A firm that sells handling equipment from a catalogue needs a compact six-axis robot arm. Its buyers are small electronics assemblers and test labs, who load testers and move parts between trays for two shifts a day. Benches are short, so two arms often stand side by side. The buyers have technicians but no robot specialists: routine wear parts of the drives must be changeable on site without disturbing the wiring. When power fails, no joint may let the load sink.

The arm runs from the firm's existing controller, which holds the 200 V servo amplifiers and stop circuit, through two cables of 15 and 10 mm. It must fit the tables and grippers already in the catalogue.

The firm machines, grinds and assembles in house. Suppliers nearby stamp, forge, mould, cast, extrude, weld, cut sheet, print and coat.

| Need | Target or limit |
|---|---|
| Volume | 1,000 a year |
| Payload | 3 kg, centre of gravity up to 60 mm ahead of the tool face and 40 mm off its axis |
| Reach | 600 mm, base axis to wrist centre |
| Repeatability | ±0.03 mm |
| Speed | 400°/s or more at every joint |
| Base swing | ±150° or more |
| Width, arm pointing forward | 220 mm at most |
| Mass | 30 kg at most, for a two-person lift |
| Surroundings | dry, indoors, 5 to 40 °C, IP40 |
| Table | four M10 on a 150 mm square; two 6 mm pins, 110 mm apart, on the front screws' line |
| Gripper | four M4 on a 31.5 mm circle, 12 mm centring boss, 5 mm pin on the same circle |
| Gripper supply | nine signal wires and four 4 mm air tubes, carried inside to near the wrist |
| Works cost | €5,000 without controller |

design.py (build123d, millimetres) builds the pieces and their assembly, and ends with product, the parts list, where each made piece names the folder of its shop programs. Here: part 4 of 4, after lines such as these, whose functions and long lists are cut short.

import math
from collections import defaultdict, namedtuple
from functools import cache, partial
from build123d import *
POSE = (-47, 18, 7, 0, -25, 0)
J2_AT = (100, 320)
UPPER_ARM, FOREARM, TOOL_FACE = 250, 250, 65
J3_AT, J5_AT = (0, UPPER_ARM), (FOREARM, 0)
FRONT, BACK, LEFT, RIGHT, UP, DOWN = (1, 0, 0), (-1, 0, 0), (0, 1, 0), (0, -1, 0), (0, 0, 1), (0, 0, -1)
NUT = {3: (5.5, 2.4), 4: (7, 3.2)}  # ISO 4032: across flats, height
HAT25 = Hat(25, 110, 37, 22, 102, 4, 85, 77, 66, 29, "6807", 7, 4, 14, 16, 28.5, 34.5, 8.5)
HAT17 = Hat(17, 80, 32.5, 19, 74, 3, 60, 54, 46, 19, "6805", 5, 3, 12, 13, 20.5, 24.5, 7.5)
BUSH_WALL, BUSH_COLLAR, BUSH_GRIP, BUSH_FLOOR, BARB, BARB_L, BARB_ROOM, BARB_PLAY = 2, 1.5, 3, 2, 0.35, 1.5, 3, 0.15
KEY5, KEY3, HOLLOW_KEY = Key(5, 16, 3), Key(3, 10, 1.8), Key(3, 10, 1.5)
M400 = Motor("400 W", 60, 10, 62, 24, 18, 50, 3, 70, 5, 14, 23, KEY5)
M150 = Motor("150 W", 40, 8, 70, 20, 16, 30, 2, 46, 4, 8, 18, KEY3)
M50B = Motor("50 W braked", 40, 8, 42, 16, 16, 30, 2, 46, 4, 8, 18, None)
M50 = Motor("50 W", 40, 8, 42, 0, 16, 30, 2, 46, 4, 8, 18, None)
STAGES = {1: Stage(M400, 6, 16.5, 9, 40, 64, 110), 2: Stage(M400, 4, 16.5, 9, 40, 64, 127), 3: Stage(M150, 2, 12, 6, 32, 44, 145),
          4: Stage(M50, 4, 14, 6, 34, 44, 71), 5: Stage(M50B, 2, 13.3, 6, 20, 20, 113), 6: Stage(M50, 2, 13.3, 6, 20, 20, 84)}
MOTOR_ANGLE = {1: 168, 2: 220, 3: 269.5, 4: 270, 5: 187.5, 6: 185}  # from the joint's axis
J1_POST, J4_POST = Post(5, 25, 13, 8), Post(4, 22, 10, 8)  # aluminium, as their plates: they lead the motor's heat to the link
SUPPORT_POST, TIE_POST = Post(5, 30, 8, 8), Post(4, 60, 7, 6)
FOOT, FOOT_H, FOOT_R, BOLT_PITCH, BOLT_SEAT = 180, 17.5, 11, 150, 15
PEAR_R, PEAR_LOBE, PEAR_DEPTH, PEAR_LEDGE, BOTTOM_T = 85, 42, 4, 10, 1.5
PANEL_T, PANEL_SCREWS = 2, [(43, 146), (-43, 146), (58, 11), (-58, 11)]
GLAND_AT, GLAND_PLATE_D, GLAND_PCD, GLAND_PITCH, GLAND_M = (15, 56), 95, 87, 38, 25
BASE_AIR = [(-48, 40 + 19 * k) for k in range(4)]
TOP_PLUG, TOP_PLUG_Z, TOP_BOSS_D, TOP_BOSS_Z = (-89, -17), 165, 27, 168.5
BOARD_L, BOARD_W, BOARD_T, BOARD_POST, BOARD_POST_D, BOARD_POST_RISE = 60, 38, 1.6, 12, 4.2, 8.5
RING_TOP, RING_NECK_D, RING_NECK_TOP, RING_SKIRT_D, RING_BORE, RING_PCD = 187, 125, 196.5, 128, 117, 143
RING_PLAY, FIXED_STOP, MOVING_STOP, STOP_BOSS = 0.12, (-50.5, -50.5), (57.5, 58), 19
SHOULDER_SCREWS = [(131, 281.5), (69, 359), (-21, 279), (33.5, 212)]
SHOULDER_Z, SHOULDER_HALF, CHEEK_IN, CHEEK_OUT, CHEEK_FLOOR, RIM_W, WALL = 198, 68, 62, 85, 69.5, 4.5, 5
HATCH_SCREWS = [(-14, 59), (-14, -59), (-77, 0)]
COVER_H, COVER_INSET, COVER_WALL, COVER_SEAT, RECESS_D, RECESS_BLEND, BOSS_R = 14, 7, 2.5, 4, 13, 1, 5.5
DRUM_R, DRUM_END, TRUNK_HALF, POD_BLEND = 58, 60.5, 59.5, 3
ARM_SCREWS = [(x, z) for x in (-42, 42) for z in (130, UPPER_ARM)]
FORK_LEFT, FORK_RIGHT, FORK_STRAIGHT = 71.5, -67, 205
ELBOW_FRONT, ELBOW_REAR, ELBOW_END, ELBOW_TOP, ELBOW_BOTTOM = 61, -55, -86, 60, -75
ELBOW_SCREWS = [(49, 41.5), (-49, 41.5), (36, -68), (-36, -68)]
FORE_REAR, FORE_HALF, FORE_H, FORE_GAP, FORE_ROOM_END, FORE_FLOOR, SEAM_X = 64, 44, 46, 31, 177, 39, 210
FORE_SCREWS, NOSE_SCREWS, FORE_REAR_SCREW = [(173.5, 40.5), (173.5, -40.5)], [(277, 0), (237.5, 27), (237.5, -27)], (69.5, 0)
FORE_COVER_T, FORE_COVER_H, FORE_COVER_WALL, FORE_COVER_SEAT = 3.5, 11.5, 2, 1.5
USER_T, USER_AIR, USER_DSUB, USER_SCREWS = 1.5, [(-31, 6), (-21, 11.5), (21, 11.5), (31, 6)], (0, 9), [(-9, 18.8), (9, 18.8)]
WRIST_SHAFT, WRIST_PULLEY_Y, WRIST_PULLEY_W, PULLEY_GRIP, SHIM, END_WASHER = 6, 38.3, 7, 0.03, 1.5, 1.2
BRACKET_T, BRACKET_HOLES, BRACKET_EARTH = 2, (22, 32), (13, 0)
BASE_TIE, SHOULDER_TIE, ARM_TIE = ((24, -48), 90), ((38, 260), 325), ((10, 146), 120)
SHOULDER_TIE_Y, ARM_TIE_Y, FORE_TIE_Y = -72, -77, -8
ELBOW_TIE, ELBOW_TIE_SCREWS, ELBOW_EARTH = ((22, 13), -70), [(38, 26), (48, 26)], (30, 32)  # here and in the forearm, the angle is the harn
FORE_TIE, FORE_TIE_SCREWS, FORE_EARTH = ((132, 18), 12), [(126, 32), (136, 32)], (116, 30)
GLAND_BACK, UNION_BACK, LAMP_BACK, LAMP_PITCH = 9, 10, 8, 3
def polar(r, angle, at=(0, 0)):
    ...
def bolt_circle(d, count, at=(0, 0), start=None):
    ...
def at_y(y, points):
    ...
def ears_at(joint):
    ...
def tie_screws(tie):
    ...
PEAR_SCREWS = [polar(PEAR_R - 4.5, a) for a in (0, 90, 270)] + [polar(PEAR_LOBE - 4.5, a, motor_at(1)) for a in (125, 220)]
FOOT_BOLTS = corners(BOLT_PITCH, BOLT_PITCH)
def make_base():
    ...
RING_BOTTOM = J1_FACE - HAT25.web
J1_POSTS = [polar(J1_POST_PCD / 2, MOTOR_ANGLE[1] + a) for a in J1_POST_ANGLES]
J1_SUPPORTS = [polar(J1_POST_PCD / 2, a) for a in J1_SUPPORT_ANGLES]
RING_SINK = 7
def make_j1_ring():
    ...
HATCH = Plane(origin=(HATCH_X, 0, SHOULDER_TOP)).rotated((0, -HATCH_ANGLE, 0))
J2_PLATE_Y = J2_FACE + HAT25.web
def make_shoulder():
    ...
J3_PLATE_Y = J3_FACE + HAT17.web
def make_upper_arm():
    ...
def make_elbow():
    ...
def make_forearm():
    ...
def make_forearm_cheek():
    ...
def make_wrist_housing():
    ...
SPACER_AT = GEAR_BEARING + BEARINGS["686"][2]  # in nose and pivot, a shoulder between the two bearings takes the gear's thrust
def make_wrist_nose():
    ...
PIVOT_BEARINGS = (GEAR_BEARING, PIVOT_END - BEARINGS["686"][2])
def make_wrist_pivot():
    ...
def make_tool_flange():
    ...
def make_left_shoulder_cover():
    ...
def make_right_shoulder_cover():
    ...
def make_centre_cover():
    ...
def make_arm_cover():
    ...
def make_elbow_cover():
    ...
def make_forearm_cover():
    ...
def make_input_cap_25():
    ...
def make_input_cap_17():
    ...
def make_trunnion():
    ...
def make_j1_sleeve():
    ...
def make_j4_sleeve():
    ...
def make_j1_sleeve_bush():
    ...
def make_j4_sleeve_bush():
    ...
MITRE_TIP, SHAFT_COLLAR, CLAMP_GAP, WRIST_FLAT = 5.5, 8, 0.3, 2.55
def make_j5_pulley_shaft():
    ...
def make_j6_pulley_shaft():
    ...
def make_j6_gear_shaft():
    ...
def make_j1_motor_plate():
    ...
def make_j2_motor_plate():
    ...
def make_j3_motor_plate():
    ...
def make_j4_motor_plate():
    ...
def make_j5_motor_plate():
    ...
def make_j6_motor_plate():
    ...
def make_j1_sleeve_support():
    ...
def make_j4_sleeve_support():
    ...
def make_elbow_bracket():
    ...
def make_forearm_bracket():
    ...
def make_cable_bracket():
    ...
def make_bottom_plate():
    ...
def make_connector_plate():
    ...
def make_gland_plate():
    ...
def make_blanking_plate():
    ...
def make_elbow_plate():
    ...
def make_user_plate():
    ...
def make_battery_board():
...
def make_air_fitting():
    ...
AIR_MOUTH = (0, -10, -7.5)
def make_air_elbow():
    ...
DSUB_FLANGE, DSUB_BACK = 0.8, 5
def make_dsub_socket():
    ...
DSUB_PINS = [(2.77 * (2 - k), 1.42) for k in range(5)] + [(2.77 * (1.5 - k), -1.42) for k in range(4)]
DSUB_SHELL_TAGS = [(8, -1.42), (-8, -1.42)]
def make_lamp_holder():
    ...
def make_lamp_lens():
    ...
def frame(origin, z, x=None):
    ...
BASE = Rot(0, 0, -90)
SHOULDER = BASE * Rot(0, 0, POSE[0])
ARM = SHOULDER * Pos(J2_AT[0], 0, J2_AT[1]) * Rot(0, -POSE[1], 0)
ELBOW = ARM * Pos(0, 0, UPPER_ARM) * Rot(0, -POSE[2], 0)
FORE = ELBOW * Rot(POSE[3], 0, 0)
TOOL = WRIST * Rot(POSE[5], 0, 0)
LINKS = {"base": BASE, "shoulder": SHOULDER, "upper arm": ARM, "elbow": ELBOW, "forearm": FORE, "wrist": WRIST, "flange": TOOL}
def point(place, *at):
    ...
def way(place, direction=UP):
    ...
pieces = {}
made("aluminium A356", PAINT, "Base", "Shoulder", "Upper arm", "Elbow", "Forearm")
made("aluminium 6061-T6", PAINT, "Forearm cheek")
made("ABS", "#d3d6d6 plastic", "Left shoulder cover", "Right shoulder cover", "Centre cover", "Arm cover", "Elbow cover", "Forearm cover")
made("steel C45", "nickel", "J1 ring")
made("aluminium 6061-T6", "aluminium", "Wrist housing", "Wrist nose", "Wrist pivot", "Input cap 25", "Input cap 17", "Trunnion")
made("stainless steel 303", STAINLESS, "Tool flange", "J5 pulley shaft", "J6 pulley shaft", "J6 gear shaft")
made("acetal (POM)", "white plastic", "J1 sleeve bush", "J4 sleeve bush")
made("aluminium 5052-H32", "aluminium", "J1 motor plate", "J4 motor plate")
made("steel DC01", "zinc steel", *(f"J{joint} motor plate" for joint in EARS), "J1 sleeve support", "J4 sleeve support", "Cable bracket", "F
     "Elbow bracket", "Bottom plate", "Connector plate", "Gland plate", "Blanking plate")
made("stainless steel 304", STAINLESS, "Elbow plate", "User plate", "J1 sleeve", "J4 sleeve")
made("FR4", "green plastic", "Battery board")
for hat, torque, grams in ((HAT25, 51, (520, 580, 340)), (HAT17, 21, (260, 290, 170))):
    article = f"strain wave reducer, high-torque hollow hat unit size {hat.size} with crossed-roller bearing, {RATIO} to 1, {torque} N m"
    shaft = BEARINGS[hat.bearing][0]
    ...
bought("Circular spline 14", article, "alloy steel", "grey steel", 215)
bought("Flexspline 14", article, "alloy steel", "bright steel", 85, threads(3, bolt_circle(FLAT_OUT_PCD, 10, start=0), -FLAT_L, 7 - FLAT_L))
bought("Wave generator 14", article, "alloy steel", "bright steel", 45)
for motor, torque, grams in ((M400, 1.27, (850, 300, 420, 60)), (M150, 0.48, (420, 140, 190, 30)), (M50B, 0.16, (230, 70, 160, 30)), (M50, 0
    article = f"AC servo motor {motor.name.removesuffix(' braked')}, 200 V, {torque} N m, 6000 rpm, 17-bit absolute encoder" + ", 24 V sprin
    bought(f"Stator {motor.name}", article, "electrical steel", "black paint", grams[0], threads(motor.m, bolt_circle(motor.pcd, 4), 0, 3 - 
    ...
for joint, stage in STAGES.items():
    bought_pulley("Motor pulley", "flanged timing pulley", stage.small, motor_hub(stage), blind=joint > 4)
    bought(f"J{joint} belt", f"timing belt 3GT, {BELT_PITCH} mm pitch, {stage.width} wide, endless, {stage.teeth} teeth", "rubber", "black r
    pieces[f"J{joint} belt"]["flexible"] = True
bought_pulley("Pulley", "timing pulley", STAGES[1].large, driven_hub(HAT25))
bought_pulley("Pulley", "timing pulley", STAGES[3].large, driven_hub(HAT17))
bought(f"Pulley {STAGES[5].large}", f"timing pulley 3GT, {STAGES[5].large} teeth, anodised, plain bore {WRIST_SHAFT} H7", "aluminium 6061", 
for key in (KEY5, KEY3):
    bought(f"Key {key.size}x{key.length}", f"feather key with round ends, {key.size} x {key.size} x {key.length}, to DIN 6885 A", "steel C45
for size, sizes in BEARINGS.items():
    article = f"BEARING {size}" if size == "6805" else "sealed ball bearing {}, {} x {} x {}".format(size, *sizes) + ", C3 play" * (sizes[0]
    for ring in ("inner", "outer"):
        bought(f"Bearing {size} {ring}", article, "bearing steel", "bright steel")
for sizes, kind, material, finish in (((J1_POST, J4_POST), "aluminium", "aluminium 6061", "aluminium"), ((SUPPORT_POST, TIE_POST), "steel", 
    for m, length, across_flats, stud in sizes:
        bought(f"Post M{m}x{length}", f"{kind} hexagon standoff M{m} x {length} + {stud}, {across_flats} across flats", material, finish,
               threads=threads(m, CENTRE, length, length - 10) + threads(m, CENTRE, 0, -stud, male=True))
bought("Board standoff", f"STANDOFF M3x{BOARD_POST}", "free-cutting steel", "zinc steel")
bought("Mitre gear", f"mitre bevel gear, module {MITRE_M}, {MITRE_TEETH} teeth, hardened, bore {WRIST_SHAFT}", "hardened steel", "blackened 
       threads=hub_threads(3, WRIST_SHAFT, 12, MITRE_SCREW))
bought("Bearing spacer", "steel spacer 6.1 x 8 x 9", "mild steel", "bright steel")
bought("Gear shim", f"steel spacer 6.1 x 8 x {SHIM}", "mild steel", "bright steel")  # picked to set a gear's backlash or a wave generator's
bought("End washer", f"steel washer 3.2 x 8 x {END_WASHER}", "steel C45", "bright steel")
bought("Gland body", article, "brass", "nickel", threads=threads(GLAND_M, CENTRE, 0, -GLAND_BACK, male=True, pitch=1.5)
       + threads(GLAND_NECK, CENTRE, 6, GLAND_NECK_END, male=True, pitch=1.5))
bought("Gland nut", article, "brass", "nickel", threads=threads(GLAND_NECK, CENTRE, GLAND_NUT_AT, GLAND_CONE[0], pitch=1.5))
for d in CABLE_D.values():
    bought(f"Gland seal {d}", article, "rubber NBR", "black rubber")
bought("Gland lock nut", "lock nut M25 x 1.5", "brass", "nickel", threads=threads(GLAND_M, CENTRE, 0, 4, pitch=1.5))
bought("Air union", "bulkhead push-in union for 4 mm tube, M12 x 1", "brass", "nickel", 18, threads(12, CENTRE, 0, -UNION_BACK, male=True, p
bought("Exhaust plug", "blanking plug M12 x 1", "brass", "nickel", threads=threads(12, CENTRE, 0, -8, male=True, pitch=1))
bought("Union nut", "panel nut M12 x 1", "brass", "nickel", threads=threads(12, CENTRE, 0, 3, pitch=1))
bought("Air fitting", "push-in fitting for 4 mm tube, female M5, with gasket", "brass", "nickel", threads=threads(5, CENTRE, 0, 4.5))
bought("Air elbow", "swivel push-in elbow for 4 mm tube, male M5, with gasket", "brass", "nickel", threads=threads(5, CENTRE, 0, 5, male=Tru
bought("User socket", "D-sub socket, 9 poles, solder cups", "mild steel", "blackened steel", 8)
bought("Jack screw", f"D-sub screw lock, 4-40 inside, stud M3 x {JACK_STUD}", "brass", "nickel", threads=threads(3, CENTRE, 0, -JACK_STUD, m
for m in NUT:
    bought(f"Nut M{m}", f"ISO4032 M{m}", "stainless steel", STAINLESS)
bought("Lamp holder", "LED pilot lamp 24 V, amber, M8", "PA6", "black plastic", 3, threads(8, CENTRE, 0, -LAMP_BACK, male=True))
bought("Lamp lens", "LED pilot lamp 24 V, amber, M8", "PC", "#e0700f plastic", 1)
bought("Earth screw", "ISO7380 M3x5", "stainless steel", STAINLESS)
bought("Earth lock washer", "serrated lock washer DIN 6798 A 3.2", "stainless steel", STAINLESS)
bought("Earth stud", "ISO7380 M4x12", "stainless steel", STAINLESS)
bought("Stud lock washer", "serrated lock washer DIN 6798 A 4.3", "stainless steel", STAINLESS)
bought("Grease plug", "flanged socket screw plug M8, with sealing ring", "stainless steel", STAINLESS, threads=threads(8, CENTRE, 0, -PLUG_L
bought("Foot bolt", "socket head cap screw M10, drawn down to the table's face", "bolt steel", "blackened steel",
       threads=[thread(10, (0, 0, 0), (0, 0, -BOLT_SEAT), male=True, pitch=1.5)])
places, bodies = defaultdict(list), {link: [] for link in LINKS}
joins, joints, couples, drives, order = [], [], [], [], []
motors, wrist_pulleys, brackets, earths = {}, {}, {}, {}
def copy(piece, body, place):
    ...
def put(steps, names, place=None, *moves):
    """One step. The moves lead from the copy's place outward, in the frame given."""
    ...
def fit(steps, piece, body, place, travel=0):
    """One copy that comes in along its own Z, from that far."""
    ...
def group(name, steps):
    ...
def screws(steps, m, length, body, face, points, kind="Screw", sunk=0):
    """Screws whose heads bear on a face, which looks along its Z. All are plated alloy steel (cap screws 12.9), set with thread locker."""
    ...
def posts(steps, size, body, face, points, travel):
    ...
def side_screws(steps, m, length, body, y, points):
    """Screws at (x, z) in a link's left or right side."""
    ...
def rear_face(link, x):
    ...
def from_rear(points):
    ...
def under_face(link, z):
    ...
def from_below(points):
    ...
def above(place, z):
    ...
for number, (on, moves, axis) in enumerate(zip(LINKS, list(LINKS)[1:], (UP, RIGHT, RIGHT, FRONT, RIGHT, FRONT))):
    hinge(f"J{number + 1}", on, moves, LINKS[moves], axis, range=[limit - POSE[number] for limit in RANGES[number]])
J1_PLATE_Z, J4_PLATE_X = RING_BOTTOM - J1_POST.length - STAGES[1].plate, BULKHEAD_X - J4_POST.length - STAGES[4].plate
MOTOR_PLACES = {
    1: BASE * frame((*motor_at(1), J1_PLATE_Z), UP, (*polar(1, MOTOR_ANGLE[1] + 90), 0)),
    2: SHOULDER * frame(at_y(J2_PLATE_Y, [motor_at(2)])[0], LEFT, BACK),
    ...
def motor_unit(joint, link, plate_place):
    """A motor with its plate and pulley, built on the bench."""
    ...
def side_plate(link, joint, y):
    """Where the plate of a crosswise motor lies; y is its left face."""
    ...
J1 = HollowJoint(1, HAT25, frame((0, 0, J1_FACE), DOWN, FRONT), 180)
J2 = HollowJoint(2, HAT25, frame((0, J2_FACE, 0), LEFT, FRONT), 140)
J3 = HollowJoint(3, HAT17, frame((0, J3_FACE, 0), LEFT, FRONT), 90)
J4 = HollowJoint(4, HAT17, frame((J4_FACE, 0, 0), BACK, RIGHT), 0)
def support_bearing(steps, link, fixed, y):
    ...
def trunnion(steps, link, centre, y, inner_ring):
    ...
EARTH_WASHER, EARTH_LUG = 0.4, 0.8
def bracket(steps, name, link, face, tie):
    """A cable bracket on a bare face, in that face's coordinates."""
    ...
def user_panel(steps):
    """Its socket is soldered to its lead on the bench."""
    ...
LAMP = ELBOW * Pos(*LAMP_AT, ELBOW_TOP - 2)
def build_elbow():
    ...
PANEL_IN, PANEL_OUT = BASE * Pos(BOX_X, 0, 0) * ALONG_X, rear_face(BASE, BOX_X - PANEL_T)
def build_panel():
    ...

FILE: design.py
def build_robot():
    steps, bench = [], []
    fit(steps, "Base", "base", BASE)
    screws(steps, 10, 12, "base", above(BASE, TOP_PLUG_Z + 2), [TOP_PLUG], "Set screw")
    fit(steps, "J1 ring", "base", BASE, 60)
    screws(steps, 6, 20, "base", above(BASE, RING_TOP - RING_SINK), bolt_circle(RING_PCD, 8))
    screws(steps, 10, 10, "base", above(BASE, RING_TOP), [FIXED_STOP])

    J1.reducer(bench, fit(bench, "Shoulder", "shoulder", SHOULDER), sleeved=True)
    screws(bench, 10, 10, "shoulder", under_face(SHOULDER, SHOULDER_Z), from_below([MOVING_STOP]))
    put(steps, group("shoulder", bench), BASE, (0, 0, 100))
    J1.cap_and_pulley(steps)
    posts(steps, J1_POST, "base", under_face(BASE, RING_BOTTOM), from_below(J1_POSTS), 160)
    posts(steps, SUPPORT_POST, "base", under_face(BASE, RING_BOTTOM), from_below(J1_SUPPORTS), 160)
    put(steps, motor_unit(1, "base", above(BASE, J1_PLATE_Z)), BASE, (0, 0, -13), (*polar(-6, MOTOR_ANGLE[1]), 0), (0, 0, -2), (*polar(-12, MOTOR_ANGLE[1]), 0), (0, 0, -140))
    screws(steps, 5, 14, "base", under_face(BASE, J1_PLATE_Z), from_below(J1_POSTS))
    J1.belt(steps)
    support_z = RING_BOTTOM - SUPPORT_POST.length - BUSH_GRIP
    J1.sleeve(steps, above(BASE, support_z))
    screws(steps, 5, 10, "base", under_face(BASE, support_z), from_below(J1_SUPPORTS))
    posts(steps, TIE_POST, "base", under_face(BASE, support_z), from_below(tie_screws(BASE_TIE)), 130)
    bracket(steps, "base", "base", under_face(BASE, support_z - TIE_POST.length), (from_below([BASE_TIE[0]])[0], -BASE_TIE[1]))

    bench = []
    casting = fit(bench, "Upper arm", "upper arm", ARM)
    J2.reducer(bench, casting, sleeved=False)
    inner_ring = support_bearing(bench, "upper arm", "shoulder", -DRUM_END)
    put(steps, group("upper arm", bench), ARM, (0, 0, 150))
    J2.cap_and_pulley(steps)
    trunnion(steps, "shoulder", J2_AT, -CHEEK_IN, inner_ring)
    put(steps, motor_unit(2, "shoulder", side_plate(SHOULDER, 2, J2_PLATE_Y + STAGES[2].plate)), SHOULDER, (0, 140, 0))
    side_screws(steps, 4, 10, "shoulder", J2_PLATE_Y + STAGES[2].plate, ears_at(2))
    J2.belt(steps)
    bracket(steps, "shoulder", "shoulder", SHOULDER * frame((0, SHOULDER_TIE_Y, 0), RIGHT, FRONT), SHOULDER_TIE)

    elbow, inner_ring = build_elbow()
    put(steps, elbow, ARM, (0, 0, 150))
    J3.cap_and_pulley(steps)
    trunnion(steps, "upper arm", J3_AT, FORK_RIGHT, inner_ring)
    put(steps, motor_unit(3, "upper arm", side_plate(ARM, 3, J3_PLATE_Y + STAGES[3].plate)), ARM, (0, 140, 0))
    side_screws(steps, 4, 8, "upper arm", J3_PLATE_Y + STAGES[3].plate, ears_at(3))
    J3.belt(steps)
    bracket(steps, "arm", "upper arm", ARM * frame((0, ARM_TIE_Y, 0), RIGHT, FRONT), ARM_TIE)

    user_panel(steps)
    put(steps, build_panel(), BASE, (-60, 0, 0))
    screws(steps, 4, 8, "base", PANEL_OUT, from_rear(PANEL_SCREWS))
    fit(steps, "Bottom plate", "base", above(BASE, PEAR_DEPTH - BOTTOM_T), -20)
    screws(steps, 4, 8, "base", under_face(BASE, PEAR_DEPTH - BOTTOM_T), from_below(PEAR_SCREWS), "Button screw")
    for side, name in ((LEFT, "Left"), (RIGHT, "Right")):
        sense = side[1]
        fit(steps, f"{name} shoulder cover", "shoulder", SHOULDER * frame((0, sense * CHEEK_OUT, 0), side, FRONT), 30)
        side_screws(steps, 4, 10, "shoulder", sense * (CHEEK_OUT + COVER_SEAT), SHOULDER_SCREWS)
        fit(steps, "Arm cover", "upper arm", ARM * frame((0, sense * CHEEK_OUT, 0), side, (-sense, 0, 0)), 30)
        side_screws(steps, 4, 10, "upper arm", sense * (CHEEK_OUT + COVER_SEAT), ARM_SCREWS)
        fit(steps, "Forearm cover", "forearm", FORE * frame((0, sense * FORE_HALF, 0), side, FRONT), 30)
        side_screws(steps, 3, 6, "forearm", sense * (FORE_HALF + FORE_COVER_SEAT), [FORE_REAR_SCREW] + FORE_SCREWS + NOSE_SCREWS)
    fit(steps, "Centre cover", "shoulder", SHOULDER * HATCH.location, 30)
    screws(steps, 4, 10, "shoulder", above(SHOULDER * HATCH.location, COVER_SEAT), HATCH_SCREWS)
    fit(steps, "Elbow cover", "elbow", rear_face(ELBOW, ELBOW_REAR), 50)
    screws(steps, 4, 10, "elbow", rear_face(ELBOW, ELBOW_REAR - COVER_SEAT), ELBOW_SCREWS)
    for x, y in FOOT_BOLTS:
        put(steps, copy("Foot bolt", "base", BASE * Pos(x, y, BOLT_SEAT)), BASE, (0, 0, 35), (0, math.copysign(220, y), 0))
    order.extend(steps)


build_robot()


# ======== Harnesses
# The controller stands in its own cabinet, holds the stop circuit, the fuses and the motors' overload trips, and feeds two cables:
#   power cable:  one servo amplifier for each motor, 200 V, at the amps below; four brake outputs, 24 V, 0.3 A; lamp output, 24 V, 0.02 A; earth
#   signal cable: each encoder's supply, 5 V, 0.1 A, and its RS-485 pair, in one screen
# The battery board gives the encoders 3.4 V, 0.1 mA while the controller is off; its socket J3 stays free for a second cell during a change.
# Nine screened lines of 30 V, 1 A and four air tubes run through for the tool.
# The glands clamp both cables, whose cores end in latched plugs inside the base; they are drawn as far as the glands' mouths.
# D-subs and lamp have short leads with plugs. The arm's cable unit is finished on the bench and ends only in plugs, lugs and tube ends;
# its upper plugs pass the sleeves one by one, before the tubes go in. A bonding wire runs from the gland plate to a lug on each link.
PHASE_WIRES = {1: ("AWG22", 2.6), 2: ("AWG22", 2.6), 3: ("AWG24", 1.4), 4: ("AWG26", 0.6), 5: ("AWG26", 0.6), 6: ("AWG26", 0.6)}
BONDING_WIRE, WRIST_BONDING_WIRE, BONDED = "AWG18", "AWG22", ("panel", "base", "shoulder", "arm", "elbow", "forearm")
USER_COLOURS = ("brown", "red", "orange", "yellow", "green", "pink", "violet", "grey", "white")
USER_CABLES = {2.6: (1, 2, 3, 4, 5, 10), 2.4: (6, 7, 8, 9, 11)}  # two thin cables flex better than one; the last pin takes the screen
BUNDLE_R = 7.5
harnesses = {}


def harness(name, after):
    harnesses[name] = {"name": name, "after": after, "ends": {}, "holds": {}, "runs": [], "wires": [], "cables": []}
    return harnesses[name]


ARM_UNIT = harness("Arm", earths["arm"][0])
POWER_LEAD, SIGNAL_LEAD, USER_LEAD = (harness(name, "Blanking plate-1") for name in ("Power lead", "Signal lead", "User lead"))
TOOL_LEAD, LAMP_LEAD = harness("Tool lead", "User socket-1"), harness("Lamp lead", "Lamp holder-1")


def end(loom, name, on, by, place, at, out, **more):
    loom["ends"][name] = {"on": on, "by": by, "at": point(place, *at), "out": way(place, out), **more}


def plug_pair(lead, name, by, link, at, out, row):
    """Joins a lead to the arm's cable unit, whose wires leave toward out."""
    place = LINKS[link]
    for loom, other, sense in ((ARM_UNIT, lead, 1), (lead, ARM_UNIT, -1)):
        loom["ends"][name] = {"body": link, "by": by, "at": point(place, *at), "out": way(place, [sense * v for v in out]), "row": way(place, row),
                              "mates": f"{other['name']}.{name}"}


def lug(loom, name, m, out):
    screw, place = earths[name]
    end(loom, f"{name} earth", screw, f"ring M{m}", place, (0, 0, 0), out, row=way(place))


def hold(loom, name, place, at, along, **more):
    loom["holds"][name] = {**more, "at": point(place, *at), "along": way(place, tuple(Vector(along).normalized()))}


def wire(loom, net, start, finish, size, colour, amps):
    loom["wires"].append([net, start, finish, f"{size} PTFE flex {colour}", amps])


def wire_up():
    taken = defaultdict(int)

    def next_pin(name):
        taken[name] += 1
        return str(taken[name])

    def feed(lead, cable, plug, net, size, colour, amps):
        """The next core of one of the controller's cables, on from the end of its jacket to the plug."""
        core, pin = next_pin(cable), next_pin(plug)
        lead["cables"][0]["cores"].append([net, core, core, f"{colour} {size}", amps])
        wire(lead, net, f"jacket.{core}", f"{plug}.{pin}", size, colour, amps)
        return pin

    def power(plug, net, finish, *kind):
        wire(ARM_UNIT, net, f"{plug}.{feed(POWER_LEAD, 'power', plug, net, *kind)}", finish, *kind)

    for lead, d, kind in zip((POWER_LEAD, SIGNAL_LEAD), CABLE_D.values(), ("35x0.34 screened cable", "30x0.08 screened cable, twisted pairs")):
        place = places[f"Gland seal {d}"][0]
        lead["ends"]["controller"] = {"by": "open", "at": point(place, 0, 0, GLAND_END + 2), "out": way(place, DOWN)}
        lead["ends"]["jacket"] = {"by": "strip", "at": point(place, 0, 0, -GLAND_BACK), "along": way(place, DOWN)}
        hold(lead, "gland", place, (0, 0, GLAND_NECK_END), DOWN, by=f"Gland seal {d}-1")
        lead["cables"].append({"kind": kind, "d": d, "from": "controller", "to": "jacket", "cores": []})
        lead["runs"].append(["controller", GLAND_END + 2 - GLAND_NECK_END, "gland", GLAND_NECK_END + GLAND_BACK, "jacket"])
    plug_pair(POWER_LEAD, "motors", "Micro-Fit 2x12", "base", (-108, -30, 84), FRONT, UP)
    plug_pair(POWER_LEAD, "brakes", "Micro-Fit 2x5", "base", (-108, -39, 88), FRONT, UP)
    plug_pair(SIGNAL_LEAD, "encoders", "DF11 2x15", "base", (-112, -34, 44), FRONT, UP)
    plug_pair(USER_LEAD, "user", "DF11 2x6", "base", (-118, -44, 112), FRONT, UP)
    plug_pair(TOOL_LEAD, "tool", "DF11 2x6", "forearm", (132, 46, 22), FRONT, UP)
    plug_pair(LAMP_LEAD, "lamp", "JST PA 2", "elbow", (-10, 16, 43), BACK, LEFT)
    for k in (1, 2):
        ARM_UNIT["ends"][f"battery{k}"] = {"board": "Battery board-1", "ref": f"J{k}", "keyed": "alike and interchangeable"}

    lines = [(f"USER{n}", colour, 1) for n, colour in enumerate(USER_COLOURS, 1)] + [("SCREEN", "black", 0)] * len(USER_CABLES)
    for k, (lead, plug) in enumerate(((TOOL_LEAD, "tool"), (USER_LEAD, "user"))):
        place = places["User socket"][k]
        end(lead, "socket", f"User socket-{k + 1}", "solder", place, (0, 0, -DSUB_BACK), DOWN,
            pins={str(n): point(place, *p, -DSUB_BACK) for n, p in enumerate(DSUB_PINS + DSUB_SHELL_TAGS, 1)})
        for n, (net, colour, amps) in enumerate(lines, 1):
            wire(lead, net, f"socket.{n}", f"{plug}.{n}", "AWG26", colour, amps)
    for d, pins in USER_CABLES.items():
        ARM_UNIT["cables"].append({"kind": f"{len(pins) - 1}x0.08 screened PTFE robot cable", "d": d, "from": "user", "to": "tool",
                                   "cores": [[net, str(n), str(n), colour, amps] for n, (net, colour, amps) in enumerate(lines, 1) if n in pins]})
    for k in range(len(BASE_AIR)):
        end(ARM_UNIT, f"union{k + 1}", f"Air union-{k + 1}", "fitting", places["Air union"][k], (0, 0, -UNION_BACK), DOWN)
        end(ARM_UNIT, f"air{k + 1}", f"Air elbow-{k + 1}", "fitting", places["Air elbow"][k], AIR_MOUTH, RIGHT, after=f"Air fitting-{len(USER_AIR)}")
        ARM_UNIT["cables"].append({"kind": "PU hose 4x2.5", "d": 4, "from": f"union{k + 1}", "to": f"air{k + 1}"})

    lug(POWER_LEAD, "supply", 4, (*polar(1, -100), 0))
    feed(POWER_LEAD, "power", "supply earth", "PE", BONDING_WIRE, "green-yellow", 0)
    for name, out in zip(BONDED, ((*polar(1, 215), 0), LEFT, LEFT, RIGHT, RIGHT, RIGHT)):
        lug(ARM_UNIT, name, 4 if name == "panel" else 3, out)
    for start, finish in zip(BONDED, BONDED[1:]):
        wire(ARM_UNIT, "PE", f"{start} earth.1", f"{finish} earth.1", WRIST_BONDING_WIRE if finish == "forearm" else BONDING_WIRE, "green-yellow", 0)

    end(LAMP_LEAD, "holder", "Lamp holder-1", "lead", LAMP, (0, 0, -LAMP_BACK), DOWN, row=way(LAMP, FRONT), pitch=LAMP_PITCH)
    for pin, (net, colour) in enumerate((("LAMP+", "orange"), ("LAMP-", "violet")), 1):
        power("brakes", net, f"lamp.{pin}", "AWG28", colour, 0.02)
        wire(LAMP_LEAD, net, f"lamp.{pin}", f"holder.{pin}", "AWG28", colour, 0.02)
    for j, (size, amps) in PHASE_WIRES.items():
        motor, place = STAGES[j].motor, MOTOR_PLACES[j]
        plug = {"row": way(place, LEFT), "keyed": "labelled, and cut to reach its own motor"}
        end(ARM_UNIT, f"m{j}", motors[j]["Brake" if motor.brake else "Stator"], "Micro-Fit 2x3", place, power_socket(motor), FRONT, **plug)
        end(ARM_UNIT, f"e{j}", motors[j]["Encoder"], "JST GH 7", place, encoder_socket(motor), FRONT, **plug)
        for pin, (phase, colour) in enumerate((("U", "red"), ("V", "white"), ("W", "black")), 1):
            power("motors", f"{phase}{j}", f"m{j}.{pin}", size, colour, amps)
        power("motors", "PE", f"m{j}.4", size, "green-yellow", 0)
        for pin, sign, colour in ((5, "+", "yellow"), (6, "-", "violet")) * bool(motor.brake):
            power("brakes", f"BRAKE{j}{sign}", f"m{j}.{pin}", "AWG26", colour, 0.3)
        cores = (("+5V", 1, "red", 0.1), ("0V", 2, "black", 0.1), (f"SD{j}+", 3, "green", 0.02), (f"SD{j}-", 4, "white", 0.02), ("SCREEN", 7, "grey", 0))
        ARM_UNIT["cables"].append({"kind": "4x0.08 screened PTFE robot cable, twisted pairs", "d": 2.4, "from": "encoders", "to": f"e{j}",
                                   "cores": [[net, feed(SIGNAL_LEAD, "signal", "encoders", net, "AWG28", colour, load), str(pin), colour, load] for net, pin, colour, load in cores]})
        for k, (net, colour) in enumerate((("VBAT", "orange"), ("GND", "grey"))):
            wire(ARM_UNIT, net, f"battery{(j + 2) // 3}.{(j - 1) % 3 * 2 + k + 1}", f"e{j}.{5 + k}", "AWG30", colour, 0.001)


wire_up()
for name, (piece, place) in brackets.items():
    hold(ARM_UNIT, name, place, (0, 0, BRACKET_T + BUNDLE_R), LEFT, tie=piece)
hold(ARM_UNIT, "elbow", ELBOW, (ELBOW_REAR + BUNDLE_R, *ELBOW_TIE[0]), (0, *polar(1, ELBOW_TIE[1])), tie="Elbow bracket-1")
hold(ARM_UNIT, "forearm", FORE, *at_y(FORE_TIE_Y + BUNDLE_R, [FORE_TIE[0]]), *at_y(0, [polar(1, FORE_TIE[1])]), tie="Forearm bracket-1")
hold(ARM_UNIT, "J3 motor", MOTOR_PLACES[3], (0, -0.4 * M150.square - 2.5, encoder_socket(M150)[2]), FRONT, by="tape", on=motors[3]["Encoder"])
hold(ARM_UNIT, "rear", BASE, (-62, -42, 62), FRONT)
hold(ARM_UNIT, "board", BASE, (-116, -24, 130), (1, -2, -0.5))
hold(POWER_LEAD, "fork", BASE, (-134, -6, 82), LEFT)


def run(start, length, *course, **more):
    """From an end or hold, along points given as (link, x, y, z), to the next."""
    return {"via": [start, length, *(point(*p) for p in course[:-1]), course[-1]], **more}


POWER_LEAD["runs"] += [
    run("jacket", 65, (BASE, -134, 26, 68), "fork"), run("fork", 35, "motors"), run("fork", 50, (BASE, -132, -30, 87), "brakes"),
    run("jacket", 75, (BASE, -134, 34, 40), (BASE, -142, 25, 15), "supply earth")]
SIGNAL_LEAD["runs"] += [run("jacket", 55, "encoders")]
USER_LEAD["runs"] = [run("socket", 39, "user")]
TOOL_LEAD["runs"] = [run("socket", 95, (FORE, 83, 3, 38), (FORE, 94, 10, 29), (FORE, 106, 42, 29), "tool")]
LAMP_LEAD["runs"] = [run("holder", 55, (ELBOW, 16, -10, 42), (ELBOW, 6, 12, 43), "lamp")]
ARM_UNIT["runs"] = [
    run("motors", 50, "rear"), run("brakes", 50, "rear"), run("encoders", 53, "rear"), run("user", 80, "rear"),
    run("panel earth", 145, (BASE, -140, -26, 18), (BASE, -105, -42, 26), "rear"),
    run("battery1", 45, "board"), run("battery2", 70, (BASE, -120, 10, 137), "board"),
    run("board", 105, (BASE, -98, -50, 114), "rear"),
    run("union1", 95, "rear"), run("union2", 90, "rear"), run("union3", 95, "rear"), run("union4", 100, "rear"),
    run("rear", 130, (BASE, -42, -44, 44), (BASE, -60, -50, 24), (BASE, -92, -40, 28), "m1"),
    run("rear", 150, (BASE, -36, -40, 40), (BASE, -56, -46, 18), (BASE, -88, -34, 17), "e1"),
    run("base", 37, "base earth"),
    run("rear", 140, (BASE, -42, -26, 72), (BASE, -24, -18, 56), (BASE, -10, -42, 42), "base"),  # the slack lets the connector panel come off
    run("base", 400, (BASE, 48, -28, 38), (BASE, 24, 0, 44), (BASE, 0, 0, 80), (BASE, 0, 0, 115), (BASE, 0, 0, 150), (SHOULDER, -1, 0, 185), (SHOULDER, -16, -8, 217), (SHOULDER, -24, -38, 231), (SHOULDER, 0, -72, 236), "shoulder", cover="braid"),
    run("shoulder", 150, (SHOULDER, 36, -80, 278), (SHOULDER, 5, -68, 268), (SHOULDER, -32, -36, 262), (SHOULDER, -38, -18, 253), "m2"),

    run("shoulder", 145, (SHOULDER, 36, -78, 284), (SHOULDER, 8, -70, 274), (SHOULDER, -16, -56, 258), (SHOULDER, -28, -42, 252), "e2"),
    run("shoulder", 37, "shoulder earth"),
    run("shoulder", 290, (SHOULDER, 82, -82, 300), (ARM, 8, -62, -2), (ARM, 9, -40, 29), (ARM, -3, -38, 60), (ARM, -16, -50, 89), (ARM, -20, -69, 116), "arm", cover="braid"),
    run("arm", 115, (ARM, 29, -82, 149), (ARM, 35, -69, 134), (ARM, 24, -55, 116), (ARM, 17, -36, 107), "J3 motor"),
    run("J3 motor", 75, (ARM, 19, -14, 54), (ARM, 8, -8, 44), "m3"),
    run("J3 motor", 115, (ARM, 31, -18, 50), (ARM, 16, -12, 34), (ARM, 0, -17, 45), "e3"),
    run("arm", 37, "arm earth"),
    run("arm", 265, (ARM, 28, -87, 166), (ARM, 32, -90, 201), (ARM, 22, -85, 234), (ELBOW, 7, -66, 8), (ELBOW, -8, -43, 29), (ELBOW, -27, -17, 42), (ELBOW, -44, 11, 32), "elbow", cover="braid"),
    run("elbow", 48, "m4"),
    run("elbow", 50, "e4"),
    run("elbow", 75, (ELBOW, -38, 22, 4), (ELBOW, -32, 18, 30), "lamp"),
    run("elbow", 50, (ELBOW, -54, 22, -2), "elbow earth"),
    # one turn round the J4 axis, under the elbow's cover; the wires lie loose and greased here, so that each spreads its twist over the whole length
    run("elbow", 400, (ELBOW, -51, 29, -13), (ELBOW, -59, 22, -44), (ELBOW, -64, -9, -56), (ELBOW, -69, -36, -42), (ELBOW, -74, -41, -10), (ELBOW, -62, -24, 10),
        (ELBOW, -34, -7, 7), (ELBOW, -10, -1, 1), (ELBOW, 22, 0, 0), (FORE, 50, 0, 0), (FORE, 74, 0, 1), (FORE, 106, -2, 11), "forearm"),
    run("forearm", 118, (FORE, 152, -12, 26), (FORE, 140, -34, 28), (FORE, 106, -24, 24), "air1"),
    run("forearm", 128, (FORE, 154, 12, 24), (FORE, 144, 36, 28), (FORE, 108, 25, 26), "air2"),
    run("forearm", 118, (FORE, 153, -12, 22), (FORE, 142, -36, 20), (FORE, 108, -33, 19), "air3"),
    run("forearm", 125, (FORE, 155, 14, 20), (FORE, 144, 37, 20), (FORE, 108, 33, 19), "air4"),
    run("forearm", 90, (FORE, 160, 16, 20), (FORE, 154, 44, 22), "tool"),
    run("forearm", 60, (FORE, 144, -12, 17), (FORE, 124, -14, 9), "forearm earth"),
    run("forearm", 70, (FORE, 142, 10, 18), (FORE, 120, 16, 20), "m5"),
    run("forearm", 115, (FORE, 150, 4, 26), (FORE, 154, 22, 37), (FORE, 137, 36, 38), (FORE, 117, 37, 27), "e5"),
    run("forearm", 36, (FORE, 148, -3, 30), "m6"),
    run("forearm", 130, (FORE, 146, 11, 28), (FORE, 125, 17, 36), (FORE, 117, -5, 35), (FORE, 138, -20, 32), "e6")]



def move(seconds, *angles):
    return {"move": {f"J{k + 1}": angle - POSE[k] for k, angle in enumerate(angles)}, "seconds": seconds}


SHOW = [move(1.1, -90, -35, 0, 0, -55, 0), move(0.6, -90, -65, 10, 0, -35, 0), move(0.5, -90, -35, 0, 0, -55, 0), move(1.2, 0, 10, 35, 120, 60, 180),
        move(1.2, 85, -35, 0, 0, -55, 270), move(0.6, 85, -65, 10, 0, -35, 270), move(0.5, 85, -35, 0, 0, -55, 270), move(1.3, *POSE)]


def copies(piece, shape):
    return [place * shape for place in places[piece]]


if __name__ == "__main__":
    assembly = Compound(children=[
        *copies("Base", make_base()),  # Base
        *copies("Shoulder", make_shoulder()),  # Shoulder
        *copies("Upper arm", make_upper_arm()),  # Upper arm
        *copies("Elbow", make_elbow()),  # Elbow
        *copies("Forearm", make_forearm()),  # Forearm
        *copies("Forearm cheek", make_forearm_cheek()),  # Forearm cheek
        *copies("Left shoulder cover", make_left_shoulder_cover()),  # Left shoulder cover
        *copies("Right shoulder cover", make_right_shoulder_cover()),  # Right shoulder cover
        *copies("Centre cover", make_centre_cover()),  # Centre cover
        *copies("Arm cover", make_arm_cover()),  # Arm cover
        *copies("Elbow cover", make_elbow_cover()),  # Elbow cover
        *copies("Forearm cover", make_forearm_cover()),  # Forearm cover
        *copies("J1 ring", make_j1_ring()),  # J1 ring
        *copies("Wrist housing", make_wrist_housing()),  # Wrist housing
        *copies("Wrist nose", make_wrist_nose()),  # Wrist nose
        *copies("Wrist pivot", make_wrist_pivot()),  # Wrist pivot
        *copies("Input cap 25", make_input_cap_25()),  # Input cap 25
        *copies("Input cap 17", make_input_cap_17()),  # Input cap 17
        *copies("Trunnion", make_trunnion()),  # Trunnion
        *copies("Tool flange", make_tool_flange()),  # Tool flange
        *copies("J5 pulley shaft", make_j5_pulley_shaft()),  # J5 pulley shaft
        *copies("J6 pulley shaft", make_j6_pulley_shaft()),  # J6 pulley shaft
        *copies("J6 gear shaft", make_j6_gear_shaft()),  # J6 gear shaft
        *copies("J1 sleeve bush", make_j1_sleeve_bush()),  # J1 sleeve bush
        *copies("J4 sleeve bush", make_j4_sleeve_bush()),  # J4 sleeve bush
        *copies("J1 motor plate", make_j1_motor_plate()),  # J1 motor plate
        *copies("J4 motor plate", make_j4_motor_plate()),  # J4 motor plate
        *copies("J2 motor plate", make_j2_motor_plate()),  # J2 motor plate
        *copies("J3 motor plate", make_j3_motor_plate()),  # J3 motor plate
        *copies("J5 motor plate", make_j5_motor_plate()),  # J5 motor plate
        *copies("J6 motor plate", make_j6_motor_plate()),  # J6 motor plate
        *copies("J1 sleeve support", make_j1_sleeve_support()),  # J1 sleeve support
        *copies("J4 sleeve support", make_j4_sleeve_support()),  # J4 sleeve support
        *copies("Cable bracket", make_cable_bracket()),  # Cable bracket
        *copies("Elbow bracket", make_elbow_bracket()),  # Elbow bracket
        *copies("Forearm bracket", make_forearm_bracket()),  # Forearm bracket
        *copies("Bottom plate", make_bottom_plate()),  # Bottom plate
        *copies("Connector plate", make_connector_plate()),  # Connector plate
        *copies("Gland plate", make_gland_plate()),  # Gland plate
        *copies("Blanking plate", make_blanking_plate()),  # Blanking plate
        *copies("Elbow plate", make_elbow_plate()),  # Elbow plate
        *copies("User plate", make_user_plate()),  # User plate
        *copies("J1 sleeve", make_j1_sleeve()),  # J1 sleeve
        *copies("J4 sleeve", make_j4_sleeve()),  # J4 sleeve
        *copies("Battery board", make_battery_board()),  # Battery board
        *copies("Circular spline 25", make_circular_spline(HAT25)),  # Circular spline 25
        *copies("Flexspline 25", make_flexspline(HAT25)),  # Flexspline 25
        *copies("Wave generator 25", make_wave_generator(HAT25)),  # Wave generator 25
        *copies("Lip seal 25", make_lip_seal(HAT25)),  # Lip seal 25
        *copies("O-ring 25", make_o_ring(HAT25)),  # O-ring 25
        *copies("Cap shim 25", tube(*cap_shim(HAT25))),  # Cap shim 25
        *copies("Dowel 3x14", make_dowel(HAT25.dowel)),  # Dowel 3x14
        *copies("Circular spline 17", make_circular_spline(HAT17)),  # Circular spline 17
        *copies("Flexspline 17", make_flexspline(HAT17)),  # Flexspline 17
        *copies("Wave generator 17", make_wave_generator(HAT17)),  # Wave generator 17
        *copies("Lip seal 17", make_lip_seal(HAT17)),  # Lip seal 17
        *copies("O-ring 17", make_o_ring(HAT17)),  # O-ring 17
        *copies("Cap shim 17", tube(*cap_shim(HAT17))),  # Cap shim 17
        *copies("Dowel 3x12", make_dowel(HAT17.dowel)),  # Dowel 3x12
        *copies("Circular spline 14", make_flat_housing()),  # Circular spline 14
        *copies("Flexspline 14", make_flat_output()),  # Flexspline 14
        *copies("Wave generator 14", make_flat_generator()),  # Wave generator 14
        *copies("Stator 400 W", make_stator(M400)),  # Stator 400 W
        *copies("Rotor 400 W", make_rotor(M400)),  # Rotor 400 W
        *copies("Encoder 400 W", make_encoder(M400)),  # Encoder 400 W
        *copies("Brake 400 W", make_brake(M400)),  # Brake 400 W
        *copies("Stator 150 W", make_stator(M150)),  # Stator 150 W
        *copies("Rotor 150 W", make_rotor(M150)),  # Rotor 150 W
        *copies("Encoder 150 W", make_encoder(M150)),  # Encoder 150 W
        *copies("Brake 150 W", make_brake(M150)),  # Brake 150 W
        *copies("Stator 50 W braked", make_stator(M50B)),  # Stator 50 W braked
        *copies("Rotor 50 W braked", make_rotor(M50B)),  # Rotor 50 W braked
        *copies("Encoder 50 W braked", make_encoder(M50B)),  # Encoder 50 W braked
        *copies("Brake 50 W braked", make_brake(M50B)),  # Brake 50 W braked
        *copies("Stator 50 W", make_stator(M50)),  # Stator 50 W
        *copies("Rotor 50 W", make_rotor(M50)),  # Rotor 50 W
        *copies("Encoder 50 W", make_encoder(M50)),  # Encoder 50 W
        *copies("Motor pulley 40", make_motor_pulley(STAGES[1])),  # Motor pulley 40
        *copies("J1 belt", make_belt(STAGES[1])),  # J1 belt
        *copies("J2 belt", make_belt(STAGES[2])),  # J2 belt
        *copies("Motor pulley 32", make_motor_pulley(STAGES[3])),  # Motor pulley 32
        *copies("J3 belt", make_belt(STAGES[3])),  # J3 belt
        *copies("Motor pulley 34", make_motor_pulley(STAGES[4])),  # Motor pulley 34
        *copies("J4 belt", make_belt(STAGES[4])),  # J4 belt
        *copies("Motor pulley 20", make_motor_pulley(STAGES[5], blind=True)),  # Motor pulley 20
        *copies("J5 belt", make_belt(STAGES[5])),  # J5 belt
        *copies("J6 belt", make_belt(STAGES[6])),  # J6 belt
        *copies("Pulley 64", make_driven_pulley(STAGES[1], HAT25)),  # Pulley 64
        *copies("Pulley 44", make_driven_pulley(STAGES[3], HAT17)),  # Pulley 44
        *copies("Pulley 20", make_wrist_pulley()),  # Pulley 20
        *copies("Key 5x16", make_key(KEY5)),  # Key 5x16
        *copies("Key 3x10", make_key(KEY3)),  # Key 3x10
        *copies("Bearing 6807 inner", make_inner_ring("6807")),  # Bearing 6807 inner
        *copies("Bearing 6807 outer", make_outer_ring("6807")),  # Bearing 6807 outer
        *copies("Bearing 6805 inner", make_inner_ring("6805")),  # Bearing 6805 inner
        *copies("Bearing 6805 outer", make_outer_ring("6805")),  # Bearing 6805 outer
        *copies("Bearing 6810 inner", make_inner_ring("6810")),  # Bearing 6810 inner
        *copies("Bearing 6810 outer", make_outer_ring("6810")),  # Bearing 6810 outer
        *copies("Bearing 6706 inner", make_inner_ring("6706")),  # Bearing 6706 inner
        *copies("Bearing 6706 outer", make_outer_ring("6706")),  # Bearing 6706 outer
        *copies("Bearing 686 inner", make_inner_ring("686")),  # Bearing 686 inner
        *copies("Bearing 686 outer", make_outer_ring("686")),  # Bearing 686 outer
        *copies("Bearing MR126 inner", make_inner_ring("MR126")),  # Bearing MR126 inner
        *copies("Bearing MR126 outer", make_outer_ring("MR126")),  # Bearing MR126 outer
        *copies("Bearing 695 inner", make_inner_ring("695")),  # Bearing 695 inner
        *copies("Bearing 695 outer", make_outer_ring("695")),  # Bearing 695 outer
        *copies("Post M5x25", make_post(J1_POST)),  # Post M5x25
        *copies("Post M4x22", make_post(J4_POST)),  # Post M4x22
        *copies("Post M5x30", make_post(SUPPORT_POST)),  # Post M5x30
        *copies("Post M4x60", make_post(TIE_POST)),  # Post M4x60
        *copies("Board standoff", tube(3, BOARD_POST_D, BOARD_POST)),  # Board standoff
        *copies("Mitre gear", make_mitre_gear()),  # Mitre gear
        *copies("Bearing spacer", tube(WRIST_SHAFT + 0.1, SHAFT_COLLAR, PIVOT_BEARINGS[1] - SPACER_AT)),  # Bearing spacer
        *copies("Gear shim", tube(WRIST_SHAFT + 0.1, SHAFT_COLLAR, SHIM)),  # Gear shim
        *copies("End washer", tube(3.2, SHAFT_COLLAR, END_WASHER)),  # End washer
        *copies("Gland body", make_gland_body()),  # Gland body
        *copies("Gland nut", make_gland_nut()),  # Gland nut
        *copies("Gland seal 15", make_gland_seal(CABLE_D["power"])),  # Gland seal 15
        *copies("Gland seal 10", make_gland_seal(CABLE_D["signal"])),  # Gland seal 10
        *copies("Gland lock nut", make_panel_nut(GLAND_M, 30, 4)),  # Gland lock nut
        *copies("Air union", make_air_union()),  # Air union
        *copies("Exhaust plug", make_exhaust_plug()),  # Exhaust plug
        *copies("Union nut", make_panel_nut(12, 14, 3)),  # Union nut
        *copies("Air fitting", make_air_fitting()),  # Air fitting
        *copies("Air elbow", make_air_elbow()),  # Air elbow
        *copies("User socket", make_dsub_socket()),  # User socket
        *copies("Jack screw", make_jack_screw()),  # Jack screw
        *copies("Nut M3", make_panel_nut(3, *NUT[3])),  # Nut M3
        *copies("Nut M4", make_panel_nut(4, *NUT[4])),  # Nut M4
        *copies("Lamp holder", make_lamp_holder()),  # Lamp holder
        *copies("Lamp lens", make_lamp_lens()),  # Lamp lens
        *copies("Earth screw", make_button_screw(3, 5)),  # Earth screw
        *copies("Earth lock washer", tube(3.2, 6, EARTH_WASHER)),  # Earth lock washer
        *copies("Earth stud", make_button_screw(4, 12)),  # Earth stud
        *copies("Stud lock washer", tube(4.3, 8, EARTH_WASHER)),  # Stud lock washer
        *copies("Grease plug", make_grease_plug()),  # Grease plug
        *copies("Foot bolt", make_screw(10, BOLT_SEAT)),  # Foot bolt
        *copies("Set screw M10x12", make_set_screw(10, 12)),  # Set screw M10x12
        *copies("Screw M6x20", make_screw(6, 20)),  # Screw M6x20
        *copies("Screw M10x10", make_screw(10, 10)),  # Screw M10x10
        *copies("Screw M4x30", make_screw(4, 30)),  # Screw M4x30
        *copies("Screw M4x16", make_screw(4, 16)),  # Screw M4x16
        *copies("Set screw M4x6", make_set_screw(4, 6)),  # Set screw M4x6
        *copies("Button screw M5x12", make_button_screw(5, 12)),  # Button screw M5x12
        *copies("Screw M5x14", make_screw(5, 14)),  # Screw M5x14
        *copies("Screw M5x10", make_screw(5, 10)),  # Screw M5x10
        *copies("Screw M4x6", make_screw(4, 6)),  # Screw M4x6
        *copies("Screw M4x10", make_screw(4, 10)),  # Screw M4x10
        *copies("Screw M3x25", make_screw(3, 25)),  # Screw M3x25
        *copies("Set screw M3x3", make_set_screw(3, 3)),  # Set screw M3x3
        *copies("Screw M3x20", make_screw(3, 20)),  # Screw M3x20
        *copies("Button screw M3x8", make_button_screw(3, 8)),  # Button screw M3x8
        *copies("Screw M3x8", make_screw(3, 8)),  # Screw M3x8
        *copies("Button screw M4x6", make_button_screw(4, 6)),  # Button screw M4x6
        *copies("Button screw M4x8", make_button_screw(4, 8)),  # Button screw M4x8
        *copies("Screw M3x6", make_screw(3, 6)),  # Screw M3x6
        *copies("Button screw M3x6", make_button_screw(3, 6)),  # Button screw M3x6
        *copies("Set screw M3x4", make_set_screw(3, 4)),  # Set screw M3x4
        *copies("Screw M3x12", make_screw(3, 12)),  # Screw M3x12
        *copies("Set screw M3x6", make_set_screw(3, 6)),  # Set screw M3x6
        *copies("Screw M4x8", make_screw(4, 8)),  # Screw M4x8
        *copies("Screw M4x12", make_screw(4, 12)),  # Screw M4x12
        *copies("Screw M8x10", make_screw(8, 10)),  # Screw M8x10
        *copies("Button screw M3x5", make_button_screw(3, 5)),  # Button screw M3x5
    ])

    product = {
        "name": "Compact six-axis robot arm, 600 mm reach, 3 kg",
        "yearly": 1000,
        "pieces": pieces,
        "bodies": bodies,
        "joins": joins,
        "joints": joints,
        "couples": couples,
        "drives": sorted(drives, key=lambda drive: drive["joint"]),
        "tools": [{"on": "Tool flange-1", "at": point(TOOL, TOOL_FACE, 0, 0), "payload_kg": 3}],
        "harnesses": list(harnesses.values()),
        "order": order,
        "show": SHOW,
        "stands": False,
        "mounted": ["Base-1", *(f"Foot bolt-{k + 1}" for k in range(len(FOOT_BOLTS)))],
        "spec": {"grams": 27000},
    }
